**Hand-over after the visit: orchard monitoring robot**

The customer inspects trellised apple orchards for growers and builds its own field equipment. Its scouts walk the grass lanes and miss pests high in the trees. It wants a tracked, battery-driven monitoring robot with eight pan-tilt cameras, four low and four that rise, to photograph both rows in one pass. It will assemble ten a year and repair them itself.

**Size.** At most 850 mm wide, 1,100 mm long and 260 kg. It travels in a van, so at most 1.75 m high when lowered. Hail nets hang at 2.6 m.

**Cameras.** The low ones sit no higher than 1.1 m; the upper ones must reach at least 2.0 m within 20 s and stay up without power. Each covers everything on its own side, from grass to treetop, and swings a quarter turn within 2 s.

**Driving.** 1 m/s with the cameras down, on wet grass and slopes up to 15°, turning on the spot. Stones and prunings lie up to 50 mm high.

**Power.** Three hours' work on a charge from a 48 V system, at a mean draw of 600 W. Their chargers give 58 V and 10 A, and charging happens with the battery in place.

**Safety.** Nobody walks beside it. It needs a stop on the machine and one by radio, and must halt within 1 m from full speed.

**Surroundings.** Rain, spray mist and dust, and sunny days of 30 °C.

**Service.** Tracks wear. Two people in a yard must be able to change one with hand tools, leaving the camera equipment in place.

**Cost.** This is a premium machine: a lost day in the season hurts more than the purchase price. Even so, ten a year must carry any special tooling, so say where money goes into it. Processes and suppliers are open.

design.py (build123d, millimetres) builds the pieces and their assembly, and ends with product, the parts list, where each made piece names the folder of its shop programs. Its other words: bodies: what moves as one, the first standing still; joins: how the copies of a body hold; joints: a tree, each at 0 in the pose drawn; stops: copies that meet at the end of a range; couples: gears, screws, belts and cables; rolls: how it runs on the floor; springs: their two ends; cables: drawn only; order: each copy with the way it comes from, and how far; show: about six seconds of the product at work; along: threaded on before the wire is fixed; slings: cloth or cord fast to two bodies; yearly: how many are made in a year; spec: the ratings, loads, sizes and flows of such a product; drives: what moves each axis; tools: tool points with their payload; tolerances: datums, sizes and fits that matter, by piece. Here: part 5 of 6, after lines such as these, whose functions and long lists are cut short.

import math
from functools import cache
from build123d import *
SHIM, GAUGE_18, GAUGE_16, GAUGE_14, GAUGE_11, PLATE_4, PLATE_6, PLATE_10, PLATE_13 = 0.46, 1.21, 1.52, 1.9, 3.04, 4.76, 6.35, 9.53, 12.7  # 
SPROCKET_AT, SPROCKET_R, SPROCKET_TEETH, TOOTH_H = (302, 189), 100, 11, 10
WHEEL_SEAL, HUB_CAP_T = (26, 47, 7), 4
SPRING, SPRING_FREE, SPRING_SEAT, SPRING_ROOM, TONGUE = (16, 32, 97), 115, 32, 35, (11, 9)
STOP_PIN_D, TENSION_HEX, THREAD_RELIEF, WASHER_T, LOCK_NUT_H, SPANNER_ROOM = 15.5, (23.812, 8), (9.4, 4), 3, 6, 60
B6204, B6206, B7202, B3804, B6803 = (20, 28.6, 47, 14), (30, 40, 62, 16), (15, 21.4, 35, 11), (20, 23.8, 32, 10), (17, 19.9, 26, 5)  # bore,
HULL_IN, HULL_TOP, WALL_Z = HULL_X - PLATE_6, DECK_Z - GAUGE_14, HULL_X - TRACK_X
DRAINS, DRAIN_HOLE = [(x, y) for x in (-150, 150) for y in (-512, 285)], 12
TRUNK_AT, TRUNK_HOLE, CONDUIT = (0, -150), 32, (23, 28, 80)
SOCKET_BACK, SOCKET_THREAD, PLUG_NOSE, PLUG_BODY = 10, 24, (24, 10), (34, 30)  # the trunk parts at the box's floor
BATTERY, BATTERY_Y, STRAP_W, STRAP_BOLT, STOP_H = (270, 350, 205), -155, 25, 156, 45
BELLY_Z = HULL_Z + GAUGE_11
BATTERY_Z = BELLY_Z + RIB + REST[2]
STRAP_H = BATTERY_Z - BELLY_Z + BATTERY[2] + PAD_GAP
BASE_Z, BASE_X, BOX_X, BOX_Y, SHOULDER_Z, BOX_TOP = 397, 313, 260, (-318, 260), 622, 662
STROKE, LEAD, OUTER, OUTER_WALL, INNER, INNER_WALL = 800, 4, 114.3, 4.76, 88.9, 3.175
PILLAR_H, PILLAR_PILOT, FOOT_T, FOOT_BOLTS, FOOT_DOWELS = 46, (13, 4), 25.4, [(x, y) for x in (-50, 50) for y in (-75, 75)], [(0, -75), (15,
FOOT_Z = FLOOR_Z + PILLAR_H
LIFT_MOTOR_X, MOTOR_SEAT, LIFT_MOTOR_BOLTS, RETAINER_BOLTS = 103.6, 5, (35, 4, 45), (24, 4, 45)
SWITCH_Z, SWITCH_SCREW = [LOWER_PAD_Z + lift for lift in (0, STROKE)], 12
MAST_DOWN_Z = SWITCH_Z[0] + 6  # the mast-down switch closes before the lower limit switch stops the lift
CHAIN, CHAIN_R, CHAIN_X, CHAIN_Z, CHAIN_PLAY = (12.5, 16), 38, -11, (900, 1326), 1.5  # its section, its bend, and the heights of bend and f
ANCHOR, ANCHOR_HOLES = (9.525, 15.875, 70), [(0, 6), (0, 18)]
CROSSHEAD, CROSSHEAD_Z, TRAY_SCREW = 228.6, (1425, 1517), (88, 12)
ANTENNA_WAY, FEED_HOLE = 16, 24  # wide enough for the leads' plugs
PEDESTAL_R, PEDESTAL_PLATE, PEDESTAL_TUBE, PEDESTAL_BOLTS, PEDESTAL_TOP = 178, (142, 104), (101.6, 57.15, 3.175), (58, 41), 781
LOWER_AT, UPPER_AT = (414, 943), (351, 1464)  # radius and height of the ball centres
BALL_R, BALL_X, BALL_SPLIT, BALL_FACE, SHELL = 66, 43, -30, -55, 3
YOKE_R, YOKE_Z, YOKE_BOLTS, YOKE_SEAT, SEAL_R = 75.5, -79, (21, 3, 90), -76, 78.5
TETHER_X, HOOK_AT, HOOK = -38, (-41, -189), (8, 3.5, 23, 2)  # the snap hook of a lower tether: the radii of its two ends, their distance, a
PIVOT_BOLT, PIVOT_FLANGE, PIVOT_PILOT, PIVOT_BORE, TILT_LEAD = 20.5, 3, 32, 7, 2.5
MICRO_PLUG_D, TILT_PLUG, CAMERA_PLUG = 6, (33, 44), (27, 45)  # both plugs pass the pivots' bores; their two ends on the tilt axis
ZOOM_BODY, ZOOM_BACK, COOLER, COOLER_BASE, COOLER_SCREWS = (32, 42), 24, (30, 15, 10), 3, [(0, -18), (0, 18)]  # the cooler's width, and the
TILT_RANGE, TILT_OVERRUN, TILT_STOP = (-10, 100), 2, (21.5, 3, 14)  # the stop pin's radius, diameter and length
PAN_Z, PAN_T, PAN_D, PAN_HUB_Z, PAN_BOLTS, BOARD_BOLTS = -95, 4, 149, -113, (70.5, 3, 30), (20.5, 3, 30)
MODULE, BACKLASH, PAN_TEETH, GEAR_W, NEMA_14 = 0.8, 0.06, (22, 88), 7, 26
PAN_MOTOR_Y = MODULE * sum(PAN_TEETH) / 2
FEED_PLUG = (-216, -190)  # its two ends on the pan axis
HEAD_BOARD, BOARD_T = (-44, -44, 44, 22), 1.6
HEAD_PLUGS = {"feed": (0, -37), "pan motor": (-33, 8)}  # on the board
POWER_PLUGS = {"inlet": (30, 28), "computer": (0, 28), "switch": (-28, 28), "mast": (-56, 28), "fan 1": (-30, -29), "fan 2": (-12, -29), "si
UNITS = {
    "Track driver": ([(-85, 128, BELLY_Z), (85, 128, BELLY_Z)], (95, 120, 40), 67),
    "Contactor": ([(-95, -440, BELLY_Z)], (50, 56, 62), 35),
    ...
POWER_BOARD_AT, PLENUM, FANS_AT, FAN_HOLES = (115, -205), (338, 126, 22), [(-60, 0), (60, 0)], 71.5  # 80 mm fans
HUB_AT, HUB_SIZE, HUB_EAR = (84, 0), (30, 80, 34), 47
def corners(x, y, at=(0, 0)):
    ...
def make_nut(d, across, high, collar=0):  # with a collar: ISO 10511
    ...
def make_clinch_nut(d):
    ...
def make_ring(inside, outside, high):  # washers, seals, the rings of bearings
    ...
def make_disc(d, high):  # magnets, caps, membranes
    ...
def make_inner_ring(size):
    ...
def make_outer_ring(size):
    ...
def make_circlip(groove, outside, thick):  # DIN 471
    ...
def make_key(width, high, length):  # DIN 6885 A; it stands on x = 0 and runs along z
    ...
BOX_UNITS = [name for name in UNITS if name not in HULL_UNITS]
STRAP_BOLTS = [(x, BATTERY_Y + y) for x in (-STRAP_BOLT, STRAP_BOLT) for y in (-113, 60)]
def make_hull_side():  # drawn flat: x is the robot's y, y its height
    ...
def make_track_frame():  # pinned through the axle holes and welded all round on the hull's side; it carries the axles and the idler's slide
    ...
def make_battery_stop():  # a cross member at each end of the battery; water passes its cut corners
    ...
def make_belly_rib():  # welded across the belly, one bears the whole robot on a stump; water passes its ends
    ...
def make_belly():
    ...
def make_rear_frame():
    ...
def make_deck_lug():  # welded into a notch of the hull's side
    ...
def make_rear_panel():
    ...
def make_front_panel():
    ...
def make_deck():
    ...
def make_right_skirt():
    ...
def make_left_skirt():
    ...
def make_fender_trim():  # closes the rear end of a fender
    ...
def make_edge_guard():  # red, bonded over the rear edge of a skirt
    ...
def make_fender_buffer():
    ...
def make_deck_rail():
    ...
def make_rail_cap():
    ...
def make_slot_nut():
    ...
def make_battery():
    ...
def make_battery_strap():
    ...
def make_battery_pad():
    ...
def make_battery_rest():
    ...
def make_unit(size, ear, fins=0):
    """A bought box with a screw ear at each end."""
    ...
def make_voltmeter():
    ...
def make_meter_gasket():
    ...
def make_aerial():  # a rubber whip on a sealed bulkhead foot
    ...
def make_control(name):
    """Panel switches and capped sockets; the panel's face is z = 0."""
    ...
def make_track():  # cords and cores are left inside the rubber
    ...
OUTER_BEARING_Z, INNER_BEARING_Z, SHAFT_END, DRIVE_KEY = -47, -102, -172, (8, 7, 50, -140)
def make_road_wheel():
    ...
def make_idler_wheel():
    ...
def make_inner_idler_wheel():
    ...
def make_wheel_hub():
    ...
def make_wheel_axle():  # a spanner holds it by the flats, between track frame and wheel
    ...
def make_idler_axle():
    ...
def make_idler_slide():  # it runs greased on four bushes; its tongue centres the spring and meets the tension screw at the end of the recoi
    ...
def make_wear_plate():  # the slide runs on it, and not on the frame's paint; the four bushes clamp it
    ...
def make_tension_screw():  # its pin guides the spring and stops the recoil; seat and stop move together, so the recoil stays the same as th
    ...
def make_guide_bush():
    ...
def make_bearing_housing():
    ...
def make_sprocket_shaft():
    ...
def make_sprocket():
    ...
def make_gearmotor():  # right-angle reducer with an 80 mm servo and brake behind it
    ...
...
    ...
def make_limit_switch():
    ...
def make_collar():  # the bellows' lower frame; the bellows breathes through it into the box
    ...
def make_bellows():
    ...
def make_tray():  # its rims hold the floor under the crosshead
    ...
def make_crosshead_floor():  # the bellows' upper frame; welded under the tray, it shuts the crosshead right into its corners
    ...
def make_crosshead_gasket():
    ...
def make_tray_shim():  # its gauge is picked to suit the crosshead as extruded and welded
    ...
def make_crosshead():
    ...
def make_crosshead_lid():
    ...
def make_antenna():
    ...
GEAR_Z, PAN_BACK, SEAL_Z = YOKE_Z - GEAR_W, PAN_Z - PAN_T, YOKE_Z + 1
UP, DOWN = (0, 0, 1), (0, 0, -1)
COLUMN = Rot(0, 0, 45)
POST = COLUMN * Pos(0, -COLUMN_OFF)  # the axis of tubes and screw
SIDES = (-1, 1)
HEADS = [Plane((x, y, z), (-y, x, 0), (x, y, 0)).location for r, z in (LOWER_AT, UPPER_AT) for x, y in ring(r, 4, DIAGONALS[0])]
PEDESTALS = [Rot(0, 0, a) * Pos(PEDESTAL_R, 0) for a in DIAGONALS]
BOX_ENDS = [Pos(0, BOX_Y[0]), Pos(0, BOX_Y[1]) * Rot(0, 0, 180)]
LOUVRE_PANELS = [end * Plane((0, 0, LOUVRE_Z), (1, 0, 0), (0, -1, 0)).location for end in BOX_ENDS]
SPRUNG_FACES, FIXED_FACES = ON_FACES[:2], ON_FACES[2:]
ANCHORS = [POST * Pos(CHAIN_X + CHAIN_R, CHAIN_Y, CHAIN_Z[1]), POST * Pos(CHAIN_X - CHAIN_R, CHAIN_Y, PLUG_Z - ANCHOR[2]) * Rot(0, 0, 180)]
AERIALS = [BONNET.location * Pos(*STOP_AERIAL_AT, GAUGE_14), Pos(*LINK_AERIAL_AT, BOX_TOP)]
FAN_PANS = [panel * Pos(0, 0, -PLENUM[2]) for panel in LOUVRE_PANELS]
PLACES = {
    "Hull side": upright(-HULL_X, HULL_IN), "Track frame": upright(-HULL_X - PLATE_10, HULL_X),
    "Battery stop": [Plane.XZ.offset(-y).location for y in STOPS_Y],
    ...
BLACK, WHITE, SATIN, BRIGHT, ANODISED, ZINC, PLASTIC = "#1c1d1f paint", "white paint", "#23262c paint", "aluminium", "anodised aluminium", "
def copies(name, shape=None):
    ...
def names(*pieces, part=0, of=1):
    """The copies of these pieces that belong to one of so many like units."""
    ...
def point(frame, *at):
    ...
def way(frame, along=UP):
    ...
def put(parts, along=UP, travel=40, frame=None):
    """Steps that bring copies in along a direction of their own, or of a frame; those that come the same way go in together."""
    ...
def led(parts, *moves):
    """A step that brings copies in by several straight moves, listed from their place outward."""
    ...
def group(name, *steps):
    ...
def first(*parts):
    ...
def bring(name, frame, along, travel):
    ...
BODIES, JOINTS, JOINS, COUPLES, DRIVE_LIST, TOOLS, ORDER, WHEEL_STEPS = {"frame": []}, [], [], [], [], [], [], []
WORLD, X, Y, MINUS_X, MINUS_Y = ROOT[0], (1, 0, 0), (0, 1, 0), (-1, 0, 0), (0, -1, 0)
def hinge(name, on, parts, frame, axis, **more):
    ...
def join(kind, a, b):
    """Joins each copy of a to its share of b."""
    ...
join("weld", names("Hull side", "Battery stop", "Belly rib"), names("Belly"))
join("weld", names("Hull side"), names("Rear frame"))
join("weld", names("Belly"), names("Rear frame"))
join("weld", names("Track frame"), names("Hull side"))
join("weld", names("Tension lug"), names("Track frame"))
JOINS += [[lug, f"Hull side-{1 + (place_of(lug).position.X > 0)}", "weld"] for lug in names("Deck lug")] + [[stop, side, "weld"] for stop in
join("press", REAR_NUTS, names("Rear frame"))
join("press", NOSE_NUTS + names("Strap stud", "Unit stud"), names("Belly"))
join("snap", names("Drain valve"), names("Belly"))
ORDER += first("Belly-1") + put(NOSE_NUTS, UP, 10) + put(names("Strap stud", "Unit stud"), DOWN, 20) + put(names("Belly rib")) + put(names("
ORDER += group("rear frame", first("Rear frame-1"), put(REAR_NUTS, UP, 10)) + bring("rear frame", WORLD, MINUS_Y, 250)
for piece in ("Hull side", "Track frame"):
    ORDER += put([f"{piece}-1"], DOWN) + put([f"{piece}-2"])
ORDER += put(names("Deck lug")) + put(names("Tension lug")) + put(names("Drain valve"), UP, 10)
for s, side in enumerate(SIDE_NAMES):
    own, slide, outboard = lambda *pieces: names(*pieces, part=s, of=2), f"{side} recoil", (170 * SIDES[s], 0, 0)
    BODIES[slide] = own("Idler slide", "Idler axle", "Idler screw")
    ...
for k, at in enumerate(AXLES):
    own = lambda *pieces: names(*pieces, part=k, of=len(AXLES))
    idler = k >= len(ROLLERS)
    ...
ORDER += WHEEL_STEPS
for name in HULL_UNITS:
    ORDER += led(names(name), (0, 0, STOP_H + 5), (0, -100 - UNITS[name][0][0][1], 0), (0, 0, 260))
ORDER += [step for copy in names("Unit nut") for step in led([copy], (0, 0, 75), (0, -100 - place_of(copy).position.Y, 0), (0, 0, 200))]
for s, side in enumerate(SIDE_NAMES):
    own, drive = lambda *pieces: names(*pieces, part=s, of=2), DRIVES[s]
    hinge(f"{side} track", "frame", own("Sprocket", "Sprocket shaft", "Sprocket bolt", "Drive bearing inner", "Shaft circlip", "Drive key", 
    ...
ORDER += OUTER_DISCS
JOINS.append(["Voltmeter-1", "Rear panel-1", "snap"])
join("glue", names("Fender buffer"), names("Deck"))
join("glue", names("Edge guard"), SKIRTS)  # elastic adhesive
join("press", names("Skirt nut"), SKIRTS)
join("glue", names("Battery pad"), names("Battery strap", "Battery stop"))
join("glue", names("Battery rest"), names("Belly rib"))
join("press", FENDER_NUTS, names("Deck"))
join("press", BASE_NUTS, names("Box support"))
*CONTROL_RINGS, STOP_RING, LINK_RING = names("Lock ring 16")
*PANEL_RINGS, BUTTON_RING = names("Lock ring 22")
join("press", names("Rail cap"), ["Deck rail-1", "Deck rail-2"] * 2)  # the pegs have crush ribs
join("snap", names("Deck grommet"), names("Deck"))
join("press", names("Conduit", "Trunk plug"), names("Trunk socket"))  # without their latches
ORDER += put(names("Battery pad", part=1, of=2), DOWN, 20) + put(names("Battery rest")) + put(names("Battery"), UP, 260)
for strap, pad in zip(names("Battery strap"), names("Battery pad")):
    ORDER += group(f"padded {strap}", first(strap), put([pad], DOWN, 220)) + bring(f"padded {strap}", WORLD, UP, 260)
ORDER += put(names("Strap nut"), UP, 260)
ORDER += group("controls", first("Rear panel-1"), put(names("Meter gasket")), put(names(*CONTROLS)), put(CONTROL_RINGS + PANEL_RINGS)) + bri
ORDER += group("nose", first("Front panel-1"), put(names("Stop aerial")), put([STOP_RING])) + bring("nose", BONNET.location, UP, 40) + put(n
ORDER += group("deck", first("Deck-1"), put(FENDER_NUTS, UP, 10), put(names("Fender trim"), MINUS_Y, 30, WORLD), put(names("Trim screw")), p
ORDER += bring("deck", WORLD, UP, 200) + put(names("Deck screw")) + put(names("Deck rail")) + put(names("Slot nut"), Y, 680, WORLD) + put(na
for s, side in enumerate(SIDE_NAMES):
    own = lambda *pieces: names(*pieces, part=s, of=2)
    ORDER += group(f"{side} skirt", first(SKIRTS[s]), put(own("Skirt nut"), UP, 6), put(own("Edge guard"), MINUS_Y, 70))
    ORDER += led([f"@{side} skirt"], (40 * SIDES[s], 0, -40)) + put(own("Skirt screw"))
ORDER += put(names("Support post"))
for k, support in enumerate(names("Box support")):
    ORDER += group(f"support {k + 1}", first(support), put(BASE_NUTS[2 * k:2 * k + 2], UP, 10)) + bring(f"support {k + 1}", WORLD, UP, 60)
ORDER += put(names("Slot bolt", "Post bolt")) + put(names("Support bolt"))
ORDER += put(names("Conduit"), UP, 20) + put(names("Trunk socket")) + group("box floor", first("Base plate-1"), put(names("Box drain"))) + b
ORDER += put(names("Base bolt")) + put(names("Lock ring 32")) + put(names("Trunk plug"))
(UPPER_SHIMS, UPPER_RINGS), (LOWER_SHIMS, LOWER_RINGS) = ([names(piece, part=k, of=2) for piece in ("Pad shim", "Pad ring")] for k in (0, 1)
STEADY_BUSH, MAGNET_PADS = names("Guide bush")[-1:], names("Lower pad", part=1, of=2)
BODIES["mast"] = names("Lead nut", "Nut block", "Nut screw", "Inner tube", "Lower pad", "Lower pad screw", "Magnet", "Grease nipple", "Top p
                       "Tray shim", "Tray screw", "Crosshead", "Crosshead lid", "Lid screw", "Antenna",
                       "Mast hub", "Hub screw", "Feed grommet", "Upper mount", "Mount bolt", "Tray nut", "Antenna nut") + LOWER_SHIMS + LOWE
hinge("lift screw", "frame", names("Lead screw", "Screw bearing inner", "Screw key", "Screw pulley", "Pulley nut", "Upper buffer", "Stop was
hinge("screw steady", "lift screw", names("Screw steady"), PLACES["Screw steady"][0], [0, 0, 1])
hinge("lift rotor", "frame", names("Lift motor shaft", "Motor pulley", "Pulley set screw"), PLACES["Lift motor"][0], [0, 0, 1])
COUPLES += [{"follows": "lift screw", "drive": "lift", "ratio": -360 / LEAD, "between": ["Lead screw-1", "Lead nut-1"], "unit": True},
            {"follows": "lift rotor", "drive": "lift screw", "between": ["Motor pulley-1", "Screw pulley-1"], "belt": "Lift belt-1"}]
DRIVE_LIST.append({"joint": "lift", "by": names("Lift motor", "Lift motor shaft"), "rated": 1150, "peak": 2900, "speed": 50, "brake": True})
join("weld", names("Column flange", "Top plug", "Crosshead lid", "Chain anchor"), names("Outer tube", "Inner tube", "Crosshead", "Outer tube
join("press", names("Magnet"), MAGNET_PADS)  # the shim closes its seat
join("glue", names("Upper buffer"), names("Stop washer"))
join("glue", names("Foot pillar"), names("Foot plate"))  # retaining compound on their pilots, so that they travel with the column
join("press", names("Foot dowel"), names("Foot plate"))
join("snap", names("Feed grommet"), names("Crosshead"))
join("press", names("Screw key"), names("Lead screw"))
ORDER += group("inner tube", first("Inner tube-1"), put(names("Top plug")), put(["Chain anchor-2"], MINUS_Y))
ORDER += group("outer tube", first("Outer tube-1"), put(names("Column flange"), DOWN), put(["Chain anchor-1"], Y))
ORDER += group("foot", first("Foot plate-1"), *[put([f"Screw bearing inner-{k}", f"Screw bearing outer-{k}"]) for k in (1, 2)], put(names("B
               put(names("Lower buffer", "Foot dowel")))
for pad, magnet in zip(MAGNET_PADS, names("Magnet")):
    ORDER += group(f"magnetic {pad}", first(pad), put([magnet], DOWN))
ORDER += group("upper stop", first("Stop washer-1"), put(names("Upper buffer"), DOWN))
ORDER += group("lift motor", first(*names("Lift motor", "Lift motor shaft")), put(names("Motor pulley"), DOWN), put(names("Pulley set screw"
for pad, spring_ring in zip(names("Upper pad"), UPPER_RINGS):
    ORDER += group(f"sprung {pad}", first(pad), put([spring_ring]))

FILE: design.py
ORDER += group("column", first("Lead screw-1", "Lead nut-1"), put(names("Nut block"), UP, 900), put(names("Nut screw"), UP, 110), bring("upper stop", WORLD, UP, 40), put(names("Screw steady")), put(STEADY_BUSH),
               put(names("Buffer screw")), bring("inner tube", WORLD, UP, 920), put(names("Lower pad screw", "Grease nipple")), put(LOWER_SHIMS + LOWER_RINGS), put(names("Lower pad", part=0, of=2)),
               *[bring(f"magnetic {pad}", face, UP, 40) for pad, face in zip(MAGNET_PADS, FIXED_FACES)],
               bring("outer tube", WORLD, DOWN, 1120), put(UPPER_SHIMS, Y, 60), put(names("Upper pad", part=1, of=2), UP, 60, WORLD),
               *[bring(f"sprung {pad}", WORLD, UP, 60) for pad in names("Upper pad", part=0, of=2)], put(names("Upper pad screw")), bring("foot", WORLD, DOWN, 100),
               put(names("Screw key"), X, 10), put(names("Screw pulley"), DOWN), put(names("Pulley nut")), bring("lift motor", WORLD, UP, 60), put(names("Motor nut plate")), put(names("Lift motor screw"), UP, 140),
               [{"put": ["Lift belt-1"], "in_place": "wound"}],  # endless: slipped on with the motor loose
               put(names("Foot pillar"), DOWN), put(names("Limit switch", "Mast-down switch")), put(names("Switch screw")), put(names("Chain end"), X), put(names("Chain screw")))
ORDER += bring("column", WORLD, UP, 60)
for copy, (_, y) in zip(names("Foot bolt"), FOOT_BOLTS):
    ORDER += led([copy], (0, 0, 100), way(POST, (0, 8 * y, 0)))
ORDER += put(names("Chain trough"), Y) + put(names("Trough screw"))

# Equipment box: TIG welded, then coated
join("weld", names("Box end", "Top doubler", "Gusset", "Handle plate"), names("Box hood"))
join("weld", names("Fan bracket"), names("Louvre panel"))
join("press", names("Fan nut"), names("Fan bracket"))
join("press", names("Louvre nut"), names("Box end"))
ORDER += put(names("Unit foot")) + put(names(*BOX_UNITS), UP, 80) + put(names("Box unit screw"), UP, 200)
ORDER += put(names("Standoff")) + put(names("Power board")) + put(names("Power board screw"))
for k, end in enumerate(names("Box end")):
    ORDER += group(f"box end {k + 1}", first(end), put(names("Louvre nut", part=k, of=2)))
ORDER += group("box", first("Box hood-1"), put(names("Top doubler"), DOWN, 260), *[bring(f"box end {k + 1}", end, MINUS_Y, 60) for k, end in enumerate(BOX_ENDS)], put(names("Gusset"), Y, 60),
               put(names("Handle plate")), put(names("Handle")), put(names("Handle screw")), put(names("Link aerial", "Stop button")), put([LINK_RING, BUTTON_RING]))
ORDER += group("fan panel", first("Fan bracket-1"), put(names("Fan nut", part=0, of=2)), put(["Louvre panel-1"]), put(names("Fan")), put(names("Fan screw")))  # with it off, fuses and computer are reached through the opening
ORDER += group("filter panel", first("Fan bracket-2"), put(names("Fan nut", part=1, of=2)), put(["Louvre panel-2"]), put(names("Outlet filter")), put(names("Filter screw")))  # and with this one, belt and grease nipple
ORDER += bring("box", WORLD, UP, 1130) + put(names("Flange bolt")) + bring("fan panel", LOUVRE_PANELS[0], UP, 80) + bring("filter panel", LOUVRE_PANELS[1], UP, 80) + put(names("Louvre screw"))

# Bellows and crosshead
JOINS += [["Bellows-1", "Collar-1", "glue"], ["Bellows-1", "Crosshead floor-1", "glue"]]  # with the tray unscrewed, it drops and bares the pads, the chain's ends and the upper switch
ORDER += put(names("Collar"), UP, 870) + put(names("Collar screw")) + put(names("Bellows"), UP, 870)
join("press", names("Tray nut"), names("Tray"))
join("glue", names("Tray shim"), names("Tray"))
join("weld", names("Crosshead floor"), names("Tray"))
join("glue", names("Crosshead gasket"), names("Crosshead floor"))
ORDER += group("tray", first("Tray-1"), put(names("Tray nut"), UP, 6), put(names("Crosshead floor"), DOWN), put(names("Crosshead gasket")), put(names("Tray shim"))) + bring("tray", WORLD, UP, 100)
ORDER += group("crosshead", first("Crosshead-1"), put(names("Crosshead lid")), put(names("Antenna")), put(names("Antenna nut"), UP, 100), put(names("Mast hub"), UP, 100), put(names("Hub screw"), UP, 100))
ORDER += bring("crosshead", WORLD, UP, 100) + put(names("Lid screw")) + put(names("Tray screw")) + put(names("Feed grommet")) + put(names("Upper mount")) + put(names("Mount bolt"))
join("weld", names("Pedestal foot"), names("Pedestal tube"))
join("weld", names("Pedestal top"), names("Pedestal tube"))
for k in range(len(PEDESTALS)):
    own = lambda *pieces: names(*pieces, part=k, of=len(PEDESTALS))
    ORDER += group(f"pedestal {k + 1}", first(*own("Pedestal foot")), put(own("Pedestal tube")), put(own("Pedestal top"))) + bring(f"pedestal {k + 1}", PEDESTALS[k], X, 160)
    for copy, (_, y) in zip(own("Pedestal bolt"), corners(*PEDESTAL_BOLTS)):
        ORDER += led([copy], (0, 0, 26), way(PEDESTALS[k], (0, y / 2, 0)), way(PEDESTALS[k], (200, 0, 0)))
    ORDER += put(own("Elbow"), X, 160)
    for copy, (_, y) in zip(own("Elbow bolt"), corners(*PEDESTAL_BOLTS)):
        ORDER += led([copy], (0, 0, 22), way(PEDESTALS[k], (0, y / 2, 0)), way(PEDESTALS[k], (200, 0, 0)))

# Camera heads: 1 to 4 on the box, 5 to 8 on the crosshead
for k, head in enumerate(HEADS):
    own, n, carrier = lambda *pieces: names(*pieces, part=k, of=len(HEADS)), k + 1, "frame" if k < 4 else "mast"
    BODIES[carrier] += own("Bell", "Neck", "Neck ring", "Bell screw", "Neck screw", "Feed plug", "Pan seal", "Pan plate", "Pan plate screw", "Pan bearing outer", "Pan retainer", "Pan retainer screw",
                           "Pan motor", "Pan motor screw", "Head board", "Head board screw", "Slip ring")
    hinge(f"pan {n}", carrier, own("Yoke", "Yoke screw", "Pan spindle", "Pan bearing inner", "Pan circlip", "Slip ring rotor", "Cheek cover", "Cover screw", "Tilt stator", "Stator screw", "Tilt pivot", "Pivot screw",
                                   "Motor mount", "Lead bush", "Tilt plug", "Camera plug", "Tilt bearing inner", "Rotor sleeve", "Tilt stop pin"), head, way(head), range=[-180, 180])  # one turn of an endless axis
    hinge(f"pan rotor {n}", carrier, own("Pan motor shaft", "Pan pinion", "Pinion set screw"), PLACES["Pan motor"][k], way(head))
    hinge(f"tilt {n}", f"pan {n}", own("Ball shell", "Ball cap", "Ball gasket", "Cap screw", "Window", "Zoom block", "Zoom screw", "Camera cooler", "Cooler screw", "Tilt rotor", "Rotor screw", "Tilt bearing outer",
                                       "Seal carrier", "Tilt seal", "Vent patch"),
          head, way(head, MINUS_X), range=list(TILT_RANGE))
    COUPLES.append({"follows": f"pan rotor {n}", "drive": f"pan {n}", "ratio": -PAN_TEETH[1] / PAN_TEETH[0], "between": own("Pan pinion", "Pan spindle")})
    DRIVE_LIST += [{"joint": f"pan {n}", "by": own("Pan motor", "Pan motor shaft"), "rated": 0.4, "peak": 0.55, "speed": 100},
                   {"joint": f"tilt {n}", "by": own("Tilt stator", "Tilt rotor"), "rated": 0.1, "peak": 0.2, "speed": 100}]
    TOOLS.append({"on": own("Window")[0], "at": point(head, 0, BALL_FACE, 0), "payload_kg": 0})  # the head's load is its own zoom block
    for kind, a, b in (("press", "Pan bearing outer", "Pan plate"), ("glue", "Rotor sleeve", "Slip ring rotor"), ("press", "Rotor sleeve", "Pan spindle"), ("solder", "Slip ring", "Head board"),
                       ("glue", "Pan seal", "Bell"), ("glue", "Window", "Ball cap"), ("press", "Tilt stop pin", "Tilt pivot"), ("press", "Tilt plug", "Tilt stator")):
        join(kind, own(a), own(b))
    join("glue", own("Tilt bearing outer", "Seal carrier", "Vent patch"), own("Ball shell"))
    join("press", own("Tilt seal"), own("Seal carrier", "Ball shell"))
    join("press", own("Lead bush"), own("Motor mount", "Tilt pivot"))
    from_head = lambda pieces, along, travel=40: put(own(*pieces), along, travel, head)
    ORDER += group(f"eye {n}", first(*own("Ball cap")), put(own("Window")), from_head(["Zoom block"], Y), put(own("Zoom screw"), UP, 70), put(own("Camera cooler")), put(own("Cooler screw")))
    ORDER += group(f"ball {n}", first(*own("Ball shell")), from_head(["Tilt stator", "Tilt rotor"], X), put(own("Rotor screw"), UP, 80), put(own("Tilt bearing inner", "Tilt bearing outer")),
                   put(own("Seal carrier")), put(own("Tilt seal", "Vent patch")), put(own("Ball gasket")), bring(f"eye {n}", head, MINUS_Y, 70), put(own("Cap screw")))
    ORDER += group(f"board {n}", first(*own("Head board")), put(own("Slip ring", "Slip ring rotor")), put(own("Rotor sleeve")))
    ORDER += group(f"pivot {n}", first(*own("Tilt pivot")), put(own("Tilt stop pin")))
    ORDER += group(f"pan drive {n}", first(*own("Pan plate")), put(own("Pan bearing inner", "Pan bearing outer")), put(own("Pan retainer")), put(own("Pan retainer screw")),
                   put(own("Pan motor", "Pan motor shaft"), DOWN), put(own("Pan motor screw")),
                   put(own("Pan pinion")), put(own("Pinion set screw"), UP, 80), put(own("Pan spindle")), [{"put": own("Pan circlip"), "in_place": "opened"}], bring(f"board {n}", head, DOWN, 40), put(own("Head board screw")))
    # The slip ring's two leads have their plugs on. With the ball between the cheeks they are passed through the loose pivot and motor mount, and plugged into the stator
    # and into the zoom block's pigtail, which lies in the bearing's bore and draws out 45 mm
    ORDER += group(f"head {n}", first(*own("Bell")), put(own("Neck"), DOWN), put(own("Neck ring"), UP, 130), put(own("Bell screw"), UP, 140),
                   bring(f"pan drive {n}", head, UP, 80), put(own("Pan plate screw")), put(own("Pan seal")), put(own("Yoke")), put(own("Yoke screw"), UP, 140),
                   bring(f"ball {n}", head, UP, 130), put(own("Tilt plug", "Camera plug")), bring(f"pivot {n}", head, MINUS_X, 40), put(own("Motor mount")), put(own("Stator screw", "Pivot screw")),
                   put(own("Lead bush")), put(own("Cheek cover"), X), put(own("Cover screw")))
    ORDER += put(own("Feed plug")) + bring(f"head {n}", head, UP, 40) + put(own("Neck screw"), UP, 20)
ORDER += put(names("Tether hook"), DOWN)


def cable(d, finish, points, bodies="frame", frame=WORLD):
    """A lead along corner points, each corner bent to three diameters and a little more; bodies names what carries each point."""
    points = [(frame * Pos(*p)).position for p in points]
    bodies = bodies if isinstance(bodies, list) else [bodies] * len(points)
    ways = [(b - a).normalized() for a, b in zip(points, points[1:])]
    through = [(bodies[0], points[0], ways[0])]
    for k in range(1, len(points) - 1):
        back = max(3.4 * d * math.tan(math.radians(ways[k - 1].get_angle(ways[k])) / 2), d)
        through += [(bodies[k], points[k] - ways[k - 1] * back, ways[k - 1]), (bodies[k], points[k] + ways[k] * back, ways[k])]
    through.append((bodies[-1], points[-1], ways[-1]))
    return {"d": d, "finish": finish, "through": [[body, [round(v, 2) for v in at], [round(v, 4) for v in heading]] for body, at, heading in through]}


def top(name, x=0, y=0, k=0):
    at, size = UNITS[name][0][k], UNITS[name][1]
    return at[0] + x, at[1] + y, at[2] + size[2]


def over(start, z, end, *via):
    """Up from one terminal, across at height z and down into the other."""
    return [start, (*start[:2], z), *[(*p, z) for p in via], (*end[:2], z), end]


def behind(name):
    """The terminals of a panel control, and a point in line behind them."""
    depth = 20 if name == "Voltmeter" else 32
    return [point(PLACES[name][0], 0, 0, -z) for z in (depth, depth + 26)]


def trunk(d, finish, start, x, y, z, *rest):
    """Two leads: from the hull over battery and strap up the conduit to the trunk socket, and from the trunk plug on at height z in the box."""
    (x0, y0), x, y = (start[-1][0], -385), TRUNK_AT[0] + x, TRUNK_AT[1] + y
    low, strap = BATTERY_Z + BATTERY[2] + 4, STRAP_BOLTS[0][1]
    hump = [(x0 + (x - x0) * (strap + off - y0) / (y - y0), strap + off, level) for off, level in ((-55, low), (-25, OVER_STRAPS), (25, OVER_STRAPS), (55, low))]
    return [cable(d, finish, [*start, (x0, y0, low), *hump, (x, y, low), (x, y, BASE_Z - SOCKET_BACK)]),
            cable(d, finish, over((x, y, BASE_Z + SOCKET_THREAD + PLUG_BODY[1]), z, rest[-1], *rest[:-1]))]


# Supply and signals
# 48 V, 60 A: battery, main fuse, contactor, both track drivers (20 A, 50 A peak; 6 mm2, each with its own return to the battery).
#   The precharge unit bridges the contactor through 22 ohms (2.4 A) until the drivers' bus is up; the brake chopper holds that bus under 60 V when the battery takes no charge.
# 48 V, 15 A: from behind the contactor through a branch fuse to the lift driver (8 A, 20 A peak; 2 x 1.5 mm2, return on the fuse box's minus bar).
# 48 V, 10 A: from ahead of the contactor through a branch fuse to the drive controller, whose key-switched output feeds the converter (2 x 1.5 mm2).
# Charging, 58 V 10 A: socket, 15 A fuse and blocking diode in the fuse box, battery; the socket's pins are dead without a charger.
# Start button, both stop contacts and the radio stop (its aerial stands on the nose, and a signal lost for 0.3 s counts as a stop) work the controller's safety relay. A stop first slows the tracks at 1 m/s2, so that the robot doesn't pitch;
#   after 1.2 s the relay opens the contactor and the hard-wired torque-off leads of all three drivers, which also cut the spring brakes' supply. The mirror contact bars a start if the contactor has welded.
#   The heads, with under 0.6 N m, stay live.
# The mast-down switch has its own magnet and its own lead to the safety relay. Its two contacts close only with the mast down, and only while both are closed may the tracks pass 0.3 m/s:
#   a broken or unplugged lead, a lost magnet or contacts that disagree leave the robot slow.
# The seven leads between hull and box part at the trunk plug. They take its four 25 A ways and all 22 signal ways: Ethernet 8, CAN 2, torque-off 4, mast-down switch 4, stop button 4.
# 24 V, 15 A: converter, power board; from its fuses the computer (2.5 A), both fans (0.2 A), the Ethernet switch (3 A) and the mast hub (3 A, on its own lead of 2 x 0.75 mm2).
# Track and lift servos: a motor lead with the brake pair, and an encoder lead, each to its own driver. CAN links all drivers.
#   Both limit switches go to the lift driver; they open about 10 mm ahead of the buffers, and a broken lead stops the lift. Home counts only where the lower one opens and the mast-down switch closes.
# Heads, 24 V 0.7 A each by passive PoE, each port fused at 1 A: 1 to 4 from the switch, 5 to 8 from the mast hub, whose supply and data leads run in the energy chain.
#   The head board drives the pan stepper and reads its encoder; tilt motor, tilt encoder and zoom block are reached through the slip ring and two micro plugs; the zoom block feeds its cooler (5 V, 0.08 A).
#   Aim commands go from the computer by Ethernet to the zoom block, and from its serial port to the head board; the angles come back the same way.
# The antenna holds its own receiver and is a fifth device on the mast hub. The operator reaches the computer by Wi-Fi, through the aerial on the box.
# Each lead is one line from housing to housing: cores, ties, and the plugs and loops at the bought boxes are left out
RED, SHEATH, GREY, BLUE, YELLOW = "red rubber", "black rubber", "grey rubber", "blue rubber", "yellow rubber"
POLE_Y, POLE_Z, OVER_STRAPS = BATTERY_Y - BATTERY[1] / 2 - 14, BATTERY_Z + 135, BELLY_Z + STRAP_H + GAUGE_11 + 4
power_plug = lambda name: point(PLACES["Power board"][0], *POWER_PLUGS[name], BOARD_T)
on_column = lambda *points: [point(COLUMN, *p) for p in points]
on_post = lambda *points: [point(POST, *p) for p in points]
CABLES = [
    cable(8, RED, [(-20, POLE_Y, POLE_Z), (*top("Fuse box", 0, 20)[:2], POLE_Z), top("Fuse box", 0, 20)]),
    cable(8, RED, over(top("Fuse box", 0, -22), 165, top("Contactor", 10, -18))),
    cable(7, RED, [*behind("Charging socket"), top("Fuse box", 20, -32)]),
    cable(6, SHEATH, [(0, POLE_Y, POLE_Z), (*top("Fuse box", 20, 30)[:2], POLE_Z), top("Fuse box", 20, 30)]),
    cable(6, RED, over(top("Contactor", -15, 0), 180, top("Fuse box", -22, -10))),
    cable(5, SHEATH, over(top("Fuse box", 22, -20), 128, top("Drive controller", -40, -20))),
    cable(4, GREY, over(top("Drive controller", -40, -42), 150, top("Contactor", -15, -20), (-60, -495))),
    cable(4, BLUE, over(top("Drive controller", 0, 42), OVER_STRAPS, top("Track driver", -15, -45, 1))),
    cable(4, BLUE, [top("Track driver", 47.5, -45)[:2] + (90,), top("Track driver", -47.5, -45, 1)[:2] + (90,)]),
    cable(4, YELLOW, over(top("Drive controller", -15, 42), OVER_STRAPS, top("Track driver", -30, -45, 1))),
    cable(4, YELLOW, [top("Track driver", 47.5, -30)[:2] + (90,), top("Track driver", -47.5, -30, 1)[:2] + (90,)]),
    cable(4, RED, [top("Precharge unit"), top("Precharge unit")[:2] + (118,), top("Contactor", -25)[:2] + (118,)]),
    cable(4, GREY, over(top("Precharge unit", 0, -25), 140, top("Drive controller", -25, -42), (-60, -508))),
    cable(6, RED, over(top("Brake chopper", -40, -20), 134, top("Track driver", 35, 45))),
    cable(3, SHEATH, [*[point(AERIALS[0], 0, 0, -z) for z in (14, 34)], (0, 200, 242), (30, 70, OVER_STRAPS), top("Drive controller", -35, 42)[:2] + (OVER_STRAPS,), top("Drive controller", -35, 42)]),
    cable(3, SHEATH, over(point(AERIALS[1], 0, 0, -14), 545, top("Computer", -49, 65), (-60, 225), (-228, 225))),
    *[cable(4, GREY, [*behind(name), (x, y, 150), (x, y, top("Drive controller")[2])])
      for name, x, y in (("Voltmeter", 52, -425), ("Start button", 55, -455), ("Key switch", 95, -420), ("Data socket", 100, -455))],
    *trunk(6, SHEATH, [top("Drive controller", 45, 42), (125, -398, 235)], 5, 5, 490, top("Converter", -20, -40)),
    *trunk(6, SHEATH, [top("Fuse box", -22, 12), (-42, -428, 235)], 5, -5, 510, (215, -130), top("Lift driver", 15, -30)),
    *trunk(4, BLUE, [top("Drive controller", 35, 42), (115, -398, 235)], -5, 5, 505, top("Computer", 55, 55)),
    *trunk(5, GREY, [*behind("Service socket"), (-75, -385, 228)], -5, -5, 495, top("Computer", 55, 20)),
    *trunk(4, YELLOW, [top("Drive controller", 25, 42), (105, -398, 235)], 0, 0, 520, (228, -145), top("Lift driver", 28, -10)),
    *trunk(4, YELLOW, [top("Drive controller", 15, 42), (95, -398, 235)], -9, 0, 570, on_post((0, -60, MAST_DOWN_Z + 7))[0]),
    *trunk(4, YELLOW, [top("Drive controller", -45, 42), (35, -398, 235)], 0, -9, 595, behind("Stop button")[0]),
    cable(4, BLUE, over(top("Computer", 40, -20), 530, top("Lift driver", 28, 10), (228, -170))),
    cable(6, RED, over(top("Converter", 15, -48), 482, power_plug("inlet"))),
    cable(5, RED, over(power_plug("computer"), 545, top("Computer", 55, -5))),
    cable(5, RED, over(power_plug("switch"), 560, top("Ethernet switch", -35, -65), (-205, -150))),
    cable(3, GREY, over(power_plug("signals"), 500, top("Computer", 55, -55))),
    *[cable(2.5, RED, over(power_plug(f"fan {k + 1}"), 455, point(FAN_PANS[0], x, -40, -13))) for k, (x, _) in enumerate(FANS_AT)],
    cable(5, GREY, over(top("Computer", -10, 70), 500, top("Ethernet switch", -10, -65))),
    cable(6, SHEATH, over(top("Lift driver", -20, -20), 622, on_post((LIFT_MOTOR_X, -12, FOOT_Z + MOTOR_SEAT + 130))[0])),
    cable(5, GREY, over(top("Lift driver", -20, 10), 612, on_post((LIFT_MOTOR_X, 12, FOOT_Z + MOTOR_SEAT + 130))[0])),
]
for s in SIDES:
    k, face, motor = s > 0, s * (85 + 47.5), s * (HULL_IN - 88)
    CABLES += [cable(6, RED, [top("Contactor", 12 * s, 18), (*top("Contactor", 12 * s, 18)[:2], 160), *[(-60, -372, 160)] * k, (s * 157, -372, 160), (s * 157, -290, 125), (s * 157, 40, 125), (s * 157, 100, 90), (face, 100, 90)]),
               cable(6, SHEATH, [(s * 50, POLE_Y + 7, POLE_Z), (s * 148, POLE_Y + 7, POLE_Z), (s * 148, -280, 145), (s * 148, 60, 140), (s * 160, 135, 95), (face, 135, 95)]),
               *[cable(d, finish, [(s * 37.5, y, 90), (s * 11, y, 90), (s * 11, y, SPROCKET_AT[1]), (motor, y, SPROCKET_AT[1])]) for d, finish, y in ((7, SHEATH, 160), (5, GREY, 115))]]
for z, y, out in zip(SWITCH_Z, (0, 22), (560, 580)):
    up = 1 if z < out else -1
    CABLES.append(cable(3, GREY, [*on_post((-60, 0, z + 7 * up), *[(-60, 0, z - 40), (-60, y, z - 120)] * (up < 0), (-60, y, out), (-85, y + 30, out), (-70, 110, out), (130, 110, out)),
                                  (*top("Lift driver", -10 * up, 45)[:2], out), top("Lift driver", -10 * up, 45)]))


def stations(body, y, *rows):
    """Points of a lead beside the column: x, z and heading."""
    return [[body, point(POST, x, y, z), way(POST, heading)] for x, z, heading in rows]


def chain_run(y):
    """The hanging loop from the fixed to the moving end; it rises by half the lift."""
    fixed, moving = (anchor.position.Z - 12 for anchor in ANCHORS)
    return (stations("frame", y, (CHAIN_X + CHAIN_R, fixed, DOWN), (CHAIN_X + CHAIN_R, CHAIN_Z[0], DOWN), (CHAIN_X, CHAIN_Z[0] - CHAIN_R, MINUS_X), (CHAIN_X - CHAIN_R, CHAIN_Z[0], UP))
            + stations("mast", y, (CHAIN_X - CHAIN_R, moving, UP)))


def mast_lead(finish, route, off, hub_x, hub_z):
    """From the box up the trough's corner, over into the chain, and on to the mast hub."""
    y, z, riser, bend, leg = CHAIN_Y + off, route[-1][2], OUTER / 2 - 4, 17, CHAIN_X - CHAIN_R
    crest = CHAIN_Z[1] + ANCHOR[2] + 24
    lead = cable(5, finish, [*route, *on_post((riser, y, z), (riser, y, crest))])
    lead["through"] += stations("frame", y, (riser - bend, crest + bend, MINUS_X), (riser - 2 * bend, crest, DOWN), (CHAIN_X + CHAIN_R, crest - 30, DOWN)) + chain_run(y)
    lead["through"] += cable(5, finish, [*on_post((leg, y, hub_z - 30), (leg, y, hub_z)), *on_column((leg, 96, hub_z), (hub_x, 96, hub_z), (hub_x, HUB_SIZE[1] / 2, hub_z))], "mast")["through"]
    return lead


CABLES += [{"d": CHAIN[0], "finish": PLASTIC, "through": chain_run(CHAIN_Y)},  # the energy chain, without its links
           mast_lead(GREY, [top("Ethernet switch", 40, 60), top("Ethernet switch", 40, 60)[:2] + (592,)], 2.6, 83, 1497),
           mast_lead(RED, [power_plug("mast"), *[(*p, 602) for p in (power_plug("mast")[:2], (135, -10), (135, 100), (50, 128))]], -2.6, 76, 1489),
           cable(3, SHEATH, [(x, 0, CROSSHEAD_Z[1] + z) for x, z in ((0, PLATE_6 - 15), (0, -27), (24, -27), (24, -5), (HUB_AT[0] - HUB_SIZE[0] / 2, -5))], "mast", COLUMN)]

axis_z, hub_y = UPPER_AT[1], HUB_SIZE[1] / 2
FEEDS = [[top("Ethernet switch", x, y), (*top("Ethernet switch", x, y)[:2], z), *[(*p, z) for p in via], point(head, 0, z - LOWER_AT[1], PEDESTAL_R - LOWER_AT[0]), point(head, 0, 0, PEDESTAL_R - LOWER_AT[0])]
         for head, (x, y, z, via) in zip(HEADS, ((20, -65, 600, []), (40, -65, 580, [(-130, -70), (-40, -126)]), (20, 70, 632, []), (-30, 30, 600, [])))]
FEEDS += [on_column(*route) for route in ([(76, hub_y, 1503), (76, 78, 1503), (-80, 78, 1503), (-80, 0, axis_z)], [(88, -hub_y, 1492), (88, -82, 1492), (0, -82, axis_z)],
                                          [(HUB_AT[0], 0, CROSSHEAD_Z[1] - HUB_SIZE[2]), (HUB_AT[0], 0, axis_z)], [(90, hub_y, 1490), (90, 86, 1490), (0, 86, axis_z)])]
BOARD_FACE, SLIP_Z, WAY_Z = PAN_HUB_Z - BOARD_T, GEAR_Z + 2, YOKE_Z + 5
for k, head in enumerate(HEADS):
    carrier, pan, tilt = "frame" if k < 4 else "mast", f"pan {k + 1}", f"tilt {k + 1}"
    (x, y), (u, v) = HEAD_PLUGS.values()
    to_cheek = lambda s: [(s * r, y, z) for r, y, z in ((2, 0, SLIP_Z), (2, 0, WAY_Z), (55.5, 0, WAY_Z), (55.5, 0, -36), (55.5, 13, -18), (55.5, 13, 20), (60, -8, 20), (62, 0, 0))]  # with a loop under the cover
    pigtail = [(-CAMERA_PLUG[0], 0, 0), (-18.4, 0, 0), (-18.4, 0, -48), (0, 0, -48), (0, 0, -ZOOM_BODY[1] / 2)]
    fan_y = ZOOM_BACK + COOLER[1] + COOLER[2] / 2
    tether = ([(-20, -26, -191), (TETHER_X - 6, -48, -190), (TETHER_X, -128, -205), (TETHER_X, -128, -248), (TETHER_X, -52, -244), (TETHER_X, HOOK_AT[0], HOOK_AT[1] - HOOK[2] - HOOK[1])] if k < 4
              else [(0, -56, -233), (0, -92, -218), (0, -88, -182), (0, -48, -175)])
    CABLES += [cable(5, GREY, [*FEEDS[k], point(head, 0, 0, FEED_PLUG[0])], carrier),
               cable(5, GREY, [(0, 0, FEED_PLUG[1]), (0, 0, -180), (-x, y, -140), (-x, y, BOARD_FACE)], carrier, head),
               cable(2.5, SHEATH, [(-u, v, BOARD_FACE), (-u, v, -132), (-u, PAN_MOTOR_Y, -120), (17.5, PAN_MOTOR_Y, -120)], carrier, head),
               cable(TILT_LEAD, RED, [*to_cheek(1), (TILT_PLUG[1], 0, 0)], pan, head),
               cable(TILT_LEAD, GREY, [*to_cheek(-1), (-CAMERA_PLUG[1], 0, 0)], pan, head),
               cable(TILT_LEAD, GREY, pigtail, [pan] + [tilt] * 4, head),
               cable(1.5, RED, [(8, fan_y, COOLER[0] / 2), (8, fan_y, 28), (8, 12, 28), (8, 12, ZOOM_BODY[1] / 2)], tilt, head),
               cable(1.5, "stainless steel", tether, carrier, head)]  # the safety tether, without its eyes

aim = lambda pan, tilt: {**{f"pan {n}": pan * (1 if n % 2 else -1) for n in range(1, 9)}, **{f"tilt {n}": tilt for n in range(1, 9)}}

if __name__ == "__main__":
    assembly = Compound(children=[
        *copies("Hull side", make_hull_side()),  # Hull side
        *copies("Track frame", make_track_frame()),  # Track frame
        *copies("Battery stop", make_battery_stop()),  # Battery stop
        *copies("Belly rib", make_belly_rib()),  # Belly rib
        *copies("Drain valve", make_grommet(DRAIN_HOLE, GAUGE_11, 5)),  # Drain valve
        *copies("Deck lug", make_deck_lug()),  # Deck lug
        *copies("Belly", make_belly()),  # Belly
        *copies("Rear frame", make_rear_frame()),  # Rear frame
        *copies("Rear panel", make_rear_panel()),  # Rear panel
        *copies("Front panel", make_front_panel()),  # Front panel
        *copies("Deck", make_deck()),  # Deck
        *copies("Left skirt", make_left_skirt()),  # Left skirt
        *copies("Right skirt", make_right_skirt()),  # Right skirt
        *copies("Skirt screw"),  # Skirt screw
        *copies("Skirt nut"),  # Skirt nut
        *copies("Panel screw"),  # Panel screw
        *copies("Panel nut"),  # Panel nut
        *copies("Voltmeter", make_voltmeter()),  # Voltmeter
        *copies("Meter gasket", make_meter_gasket()),  # Meter gasket
        *copies("Stop aerial", make_aerial()),  # Stop aerial
        *copies("Link aerial", make_aerial()),  # Link aerial
        *copies("Start button", make_control("Start button")),  # Start button
        *copies("Stop button", make_control("Stop button")),  # Stop button
        *copies("Key switch", make_control("Key switch")),  # Key switch
        *copies("Data socket", make_control("Data socket")),  # Data socket
        *copies("Service socket", make_control("Service socket")),  # Service socket
        *copies("Charging socket", make_control("Charging socket")),  # Charging socket
        *copies("Lock ring 16", make_nut(16, 19, 4)),  # Lock ring 16
        *copies("Lock ring 22", make_nut(22, 26, 4)),  # Lock ring 22
        *copies("Deck screw"),  # Deck screw
        *copies("Deck nut"),  # Deck nut
        *copies("Fender trim", make_fender_trim()),  # Fender trim
        *copies("Trim screw"),  # Trim screw
        *copies("Edge guard", make_edge_guard()),  # Edge guard
        *copies("Fender buffer", make_fender_buffer()),  # Fender buffer
        *copies("Deck rail", make_deck_rail()),  # Deck rail
        *copies("Rail bolt"),  # Rail bolt
        *copies("Rail nut"),  # Rail nut
        *copies("Rail cap", make_rail_cap()),  # Rail cap
        *copies("Slot nut", make_slot_nut()),  # Slot nut
        *copies("Deck grommet", make_grommet(TRUNK_HOLE, GAUGE_14, CONDUIT[1] - 0.6)),  # Deck grommet
        *copies("Conduit", make_ring(*CONDUIT)),  # Conduit
        *copies("Trunk socket", make_trunk_socket()),  # Trunk socket
        *copies("Lock ring 32", make_nut(TRUNK_HOLE, 36, 5)),  # Lock ring 32
        *copies("Trunk plug", make_trunk_plug()),  # Trunk plug
        *copies("Battery", make_battery()),  # Battery
        *copies("Battery strap", make_battery_strap()),  # Battery strap
        *copies("Battery pad", make_battery_pad()),  # Battery pad
        *copies("Battery rest", make_battery_rest()),  # Battery rest
        *copies("Strap stud"),  # Strap stud
        *copies("Strap nut"),  # Strap nut
        *copies("Track driver", make_unit(*UNITS["Track driver"][1:], 8)),  # Track driver
        *copies("Contactor", make_unit(*UNITS["Contactor"][1:])),  # Contactor
        *copies("Precharge unit", make_unit(*UNITS["Precharge unit"][1:])),  # Precharge unit
        *copies("Brake chopper", make_unit(*UNITS["Brake chopper"][1:], 8)),  # Brake chopper
        *copies("Fuse box", make_unit(*UNITS["Fuse box"][1:])),  # Fuse box
        *copies("Drive controller", make_unit(*UNITS["Drive controller"][1:])),  # Drive controller
        *copies("Computer", make_unit(*UNITS["Computer"][1:], 8)),  # Computer
        *copies("Ethernet switch", make_unit(*UNITS["Ethernet switch"][1:])),  # Ethernet switch
        *copies("Converter", make_unit(*UNITS["Converter"][1:], 8)),  # Converter
        *copies("Lift driver", make_unit(*UNITS["Lift driver"][1:], 8)),  # Lift driver
        *copies("Unit stud"),  # Unit stud
        *copies("Unit nut"),  # Unit nut
        *copies("Rubber track", make_track()),  # Rubber track
        *copies("Road wheel", make_road_wheel()),  # Road wheel
        *copies("Wheel axle", make_wheel_axle()),  # Wheel axle
        *copies("Idler wheel", make_idler_wheel()),  # Idler wheel
        *copies("Inner idler wheel", make_inner_idler_wheel()),  # Inner idler wheel

        *copies("Idler axle", make_idler_axle()),  # Idler axle
        *copies("Wheel hub", make_wheel_hub()),  # Wheel hub
        *copies("Disc screw"),  # Disc screw
        *copies("Wheel bearing inner", make_inner_ring(B6204)),  # Wheel bearing inner
        *copies("Wheel bearing outer", make_outer_ring(B6204)),  # Wheel bearing outer
        *copies("Wheel seal", make_ring(*WHEEL_SEAL)),  # Wheel seal
        *copies("Wheel circlip", make_circlip(19, 24.5, 1.2)),  # Wheel circlip
        *copies("Hub cap", make_disc(B6204[2], HUB_CAP_T)),  # Hub cap
        *copies("Axle washer", make_ring(17, 30, 3)),  # Axle washer
        *copies("Axle nut"),  # Axle nut
        *copies("Wear plate", make_wear_plate()),  # Wear plate
        *copies("Idler slide", make_idler_slide()),  # Idler slide
        *copies("Idler screw"),  # Idler screw
        *copies("Guide bush", make_guide_bush()),  # Guide bush
        *copies("Guide screw"),  # Guide screw
        *copies("Tension lug", make_tension_lug()),  # Tension lug
        *copies("Tension screw", make_tension_screw()),  # Tension screw
        *copies("Tension nut"),  # Tension nut
        *copies("Tension washer", make_ring(17, 30, WASHER_T)),  # Tension washer
        *copies("Recoil spring", make_ring(*SPRING)),  # Recoil spring
        *copies("Gearmotor", make_gearmotor()),  # Gearmotor
        *copies("Gearmotor output", make_gearmotor_output()),  # Gearmotor output
        *copies("Bearing housing", make_bearing_housing()),  # Bearing housing
        *copies("Sprocket shaft", make_sprocket_shaft()),  # Sprocket shaft
        *copies("Sprocket", make_sprocket()),  # Sprocket
        *copies("Drive bearing inner", make_inner_ring(B6206)),  # Drive bearing inner
        *copies("Drive bearing outer", make_outer_ring(B6206)),  # Drive bearing outer
        *copies("Shaft seal", make_ring(35, 62, 7)),  # Shaft seal
        *copies("Shaft circlip", make_circlip(28.6, 36, 1.5)),  # Shaft circlip
        *copies("Drive key", make_key(*DRIVE_KEY[:3])),  # Drive key
        *copies("Housing bolt"),  # Housing bolt
        *copies("Sprocket bolt"),  # Sprocket bolt
        *copies("Box support", make_box_support()),  # Box support
        *copies("Support bolt"),  # Support bolt
        *copies("Support nut", make_clinch_nut(8)),  # Support nut
        *copies("Slot bolt"),  # Slot bolt
        *copies("Support post", make_support_post()),  # Support post
        *copies("Post bolt"),  # Post bolt
        *copies("Base plate", make_base_plate()),  # Base plate
        *copies("Base bolt"),  # Base bolt
        *copies("Box hood", make_box_hood()),  # Box hood
        *copies("Box end", make_box_end()),  # Box end
        *copies("Top doubler", make_top_doubler()),  # Top doubler
        *copies("Gusset", make_gusset()),  # Gusset
        *copies("Flange bolt"),  # Flange bolt
        *copies("Louvre panel", make_louvre_panel()),  # Louvre panel
        *copies("Louvre screw"),  # Louvre screw
        *copies("Louvre nut"),  # Louvre nut
        *copies("Handle", make_handle()),  # Handle
        *copies("Handle plate", make_handle_plate()),  # Handle plate
        *copies("Handle screw"),  # Handle screw
        *copies("Fan bracket", make_fan_bracket()),  # Fan bracket
        *copies("Fan", make_fan()),  # Fan
        *copies("Fan screw"),  # Fan screw
        *copies("Fan nut"),  # Fan nut
        *copies("Outlet filter", make_outlet_filter()),  # Outlet filter
        *copies("Filter screw"),  # Filter screw
        *copies("Box drain", make_box_drain()),  # Box drain
        *copies("Unit foot", make_unit_foot()),  # Unit foot
        *copies("Box unit screw"),  # Box unit screw
        *copies("Standoff", make_standoff()),  # Standoff
        *copies("Power board", make_power_board()),  # Power board
        *copies("Power board screw"),  # Power board screw
        *copies("Foot pillar", make_foot_pillar()),  # Foot pillar
        *copies("Foot plate", make_foot_plate()),  # Foot plate
        *copies("Foot bolt"),  # Foot bolt
        *copies("Foot dowel"),  # Foot dowel
        *copies("Screw bearing inner", make_inner_ring(B7202)),  # Screw bearing inner
        *copies("Screw bearing outer", make_outer_ring(B7202)),  # Screw bearing outer
        *copies("Bearing retainer", make_bearing_retainer()),  # Bearing retainer
        *copies("Retainer screw"),  # Retainer screw
        *copies("Lower buffer", make_buffer()),  # Lower buffer
        *copies("Lead screw", make_lead_screw()),  # Lead screw
        *copies("Lead nut", make_lead_nut()),  # Lead nut
        *copies("Screw key", make_key(4, 4, 16)),  # Screw key
        *copies("Screw pulley", make_pulley(1)),  # Screw pulley
        *copies("Pulley nut"),  # Pulley nut
        *copies("Upper buffer", make_ring(21, 32, STOP_T)),  # Upper buffer
        *copies("Stop washer", make_stop_washer()),  # Stop washer
        *copies("Screw steady", make_screw_steady()),  # Screw steady
        *copies("Buffer screw"),  # Buffer screw
        *copies("Lift motor", make_lift_motor()),  # Lift motor
        *copies("Lift motor shaft", make_lift_motor_shaft()),  # Lift motor shaft
        *copies("Lift motor screw"),  # Lift motor screw
        *copies("Motor nut plate", make_motor_nut_plate()),  # Motor nut plate
        *copies("Motor pulley", make_pulley(0)),  # Motor pulley
        *copies("Pulley set screw"),  # Pulley set screw
        *copies("Lift belt", make_belt()),  # Lift belt
        *copies("Column flange", make_column_flange()),  # Column flange
        *copies("Outer tube", make_outer_tube()),  # Outer tube
        *copies("Upper pad", make_upper_pad()),  # Upper pad
        *copies("Pad shim", make_pad_shim()),  # Pad shim
        *copies("Pad ring"),  # Pad ring
        *copies("Upper pad screw"),  # Upper pad screw
        *copies("Limit switch", make_limit_switch()),  # Limit switch
        *copies("Mast-down switch", make_limit_switch()),  # Mast-down switch
        *copies("Switch screw"),  # Switch screw
        *copies("Nut block", make_nut_block()),  # Nut block
        *copies("Grease nipple", make_grease_nipple()),  # Grease nipple
        *copies("Inner tube", make_inner_tube()),  # Inner tube
        *copies("Nut screw"),  # Nut screw
        *copies("Lower pad", make_lower_pad()),  # Lower pad
        *copies("Lower pad screw"),  # Lower pad screw
        *copies("Magnet", make_disc(8, 3)),  # Magnet
        *copies("Top plug", make_top_plug()),  # Top plug
        *copies("Chain anchor", make_chain_anchor()),  # Chain anchor
        *copies("Chain end", make_chain_end()),  # Chain end
        *copies("Chain screw"),  # Chain screw
        *copies("Chain trough", make_chain_trough()),  # Chain trough
        *copies("Trough screw"),  # Trough screw
        *copies("Feed grommet", make_grommet(FEED_HOLE, PLATE_6, 19)),  # Feed grommet
        *copies("Collar", make_collar()),  # Collar
        *copies("Collar screw"),  # Collar screw
        *copies("Bellows", make_bellows()),  # Bellows
        *copies("Tray", make_tray()),  # Tray
        *copies("Crosshead floor", make_crosshead_floor()),  # Crosshead floor
        *copies("Crosshead gasket", make_crosshead_gasket()),  # Crosshead gasket
        *copies("Tray shim", make_tray_shim()),  # Tray shim
        *copies("Crosshead", make_crosshead()),  # Crosshead
        *copies("Crosshead lid", make_crosshead_lid()),  # Crosshead lid
        *copies("Tray screw"),  # Tray screw
        *copies("Tray nut"),  # Tray nut
        *copies("Lid screw"),  # Lid screw
        *copies("Antenna", make_antenna()),  # Antenna
        *copies("Antenna nut"),  # Antenna nut
        *copies("Mast hub", make_unit(HUB_SIZE, HUB_EAR)),  # Mast hub
        *copies("Hub screw"),  # Hub screw
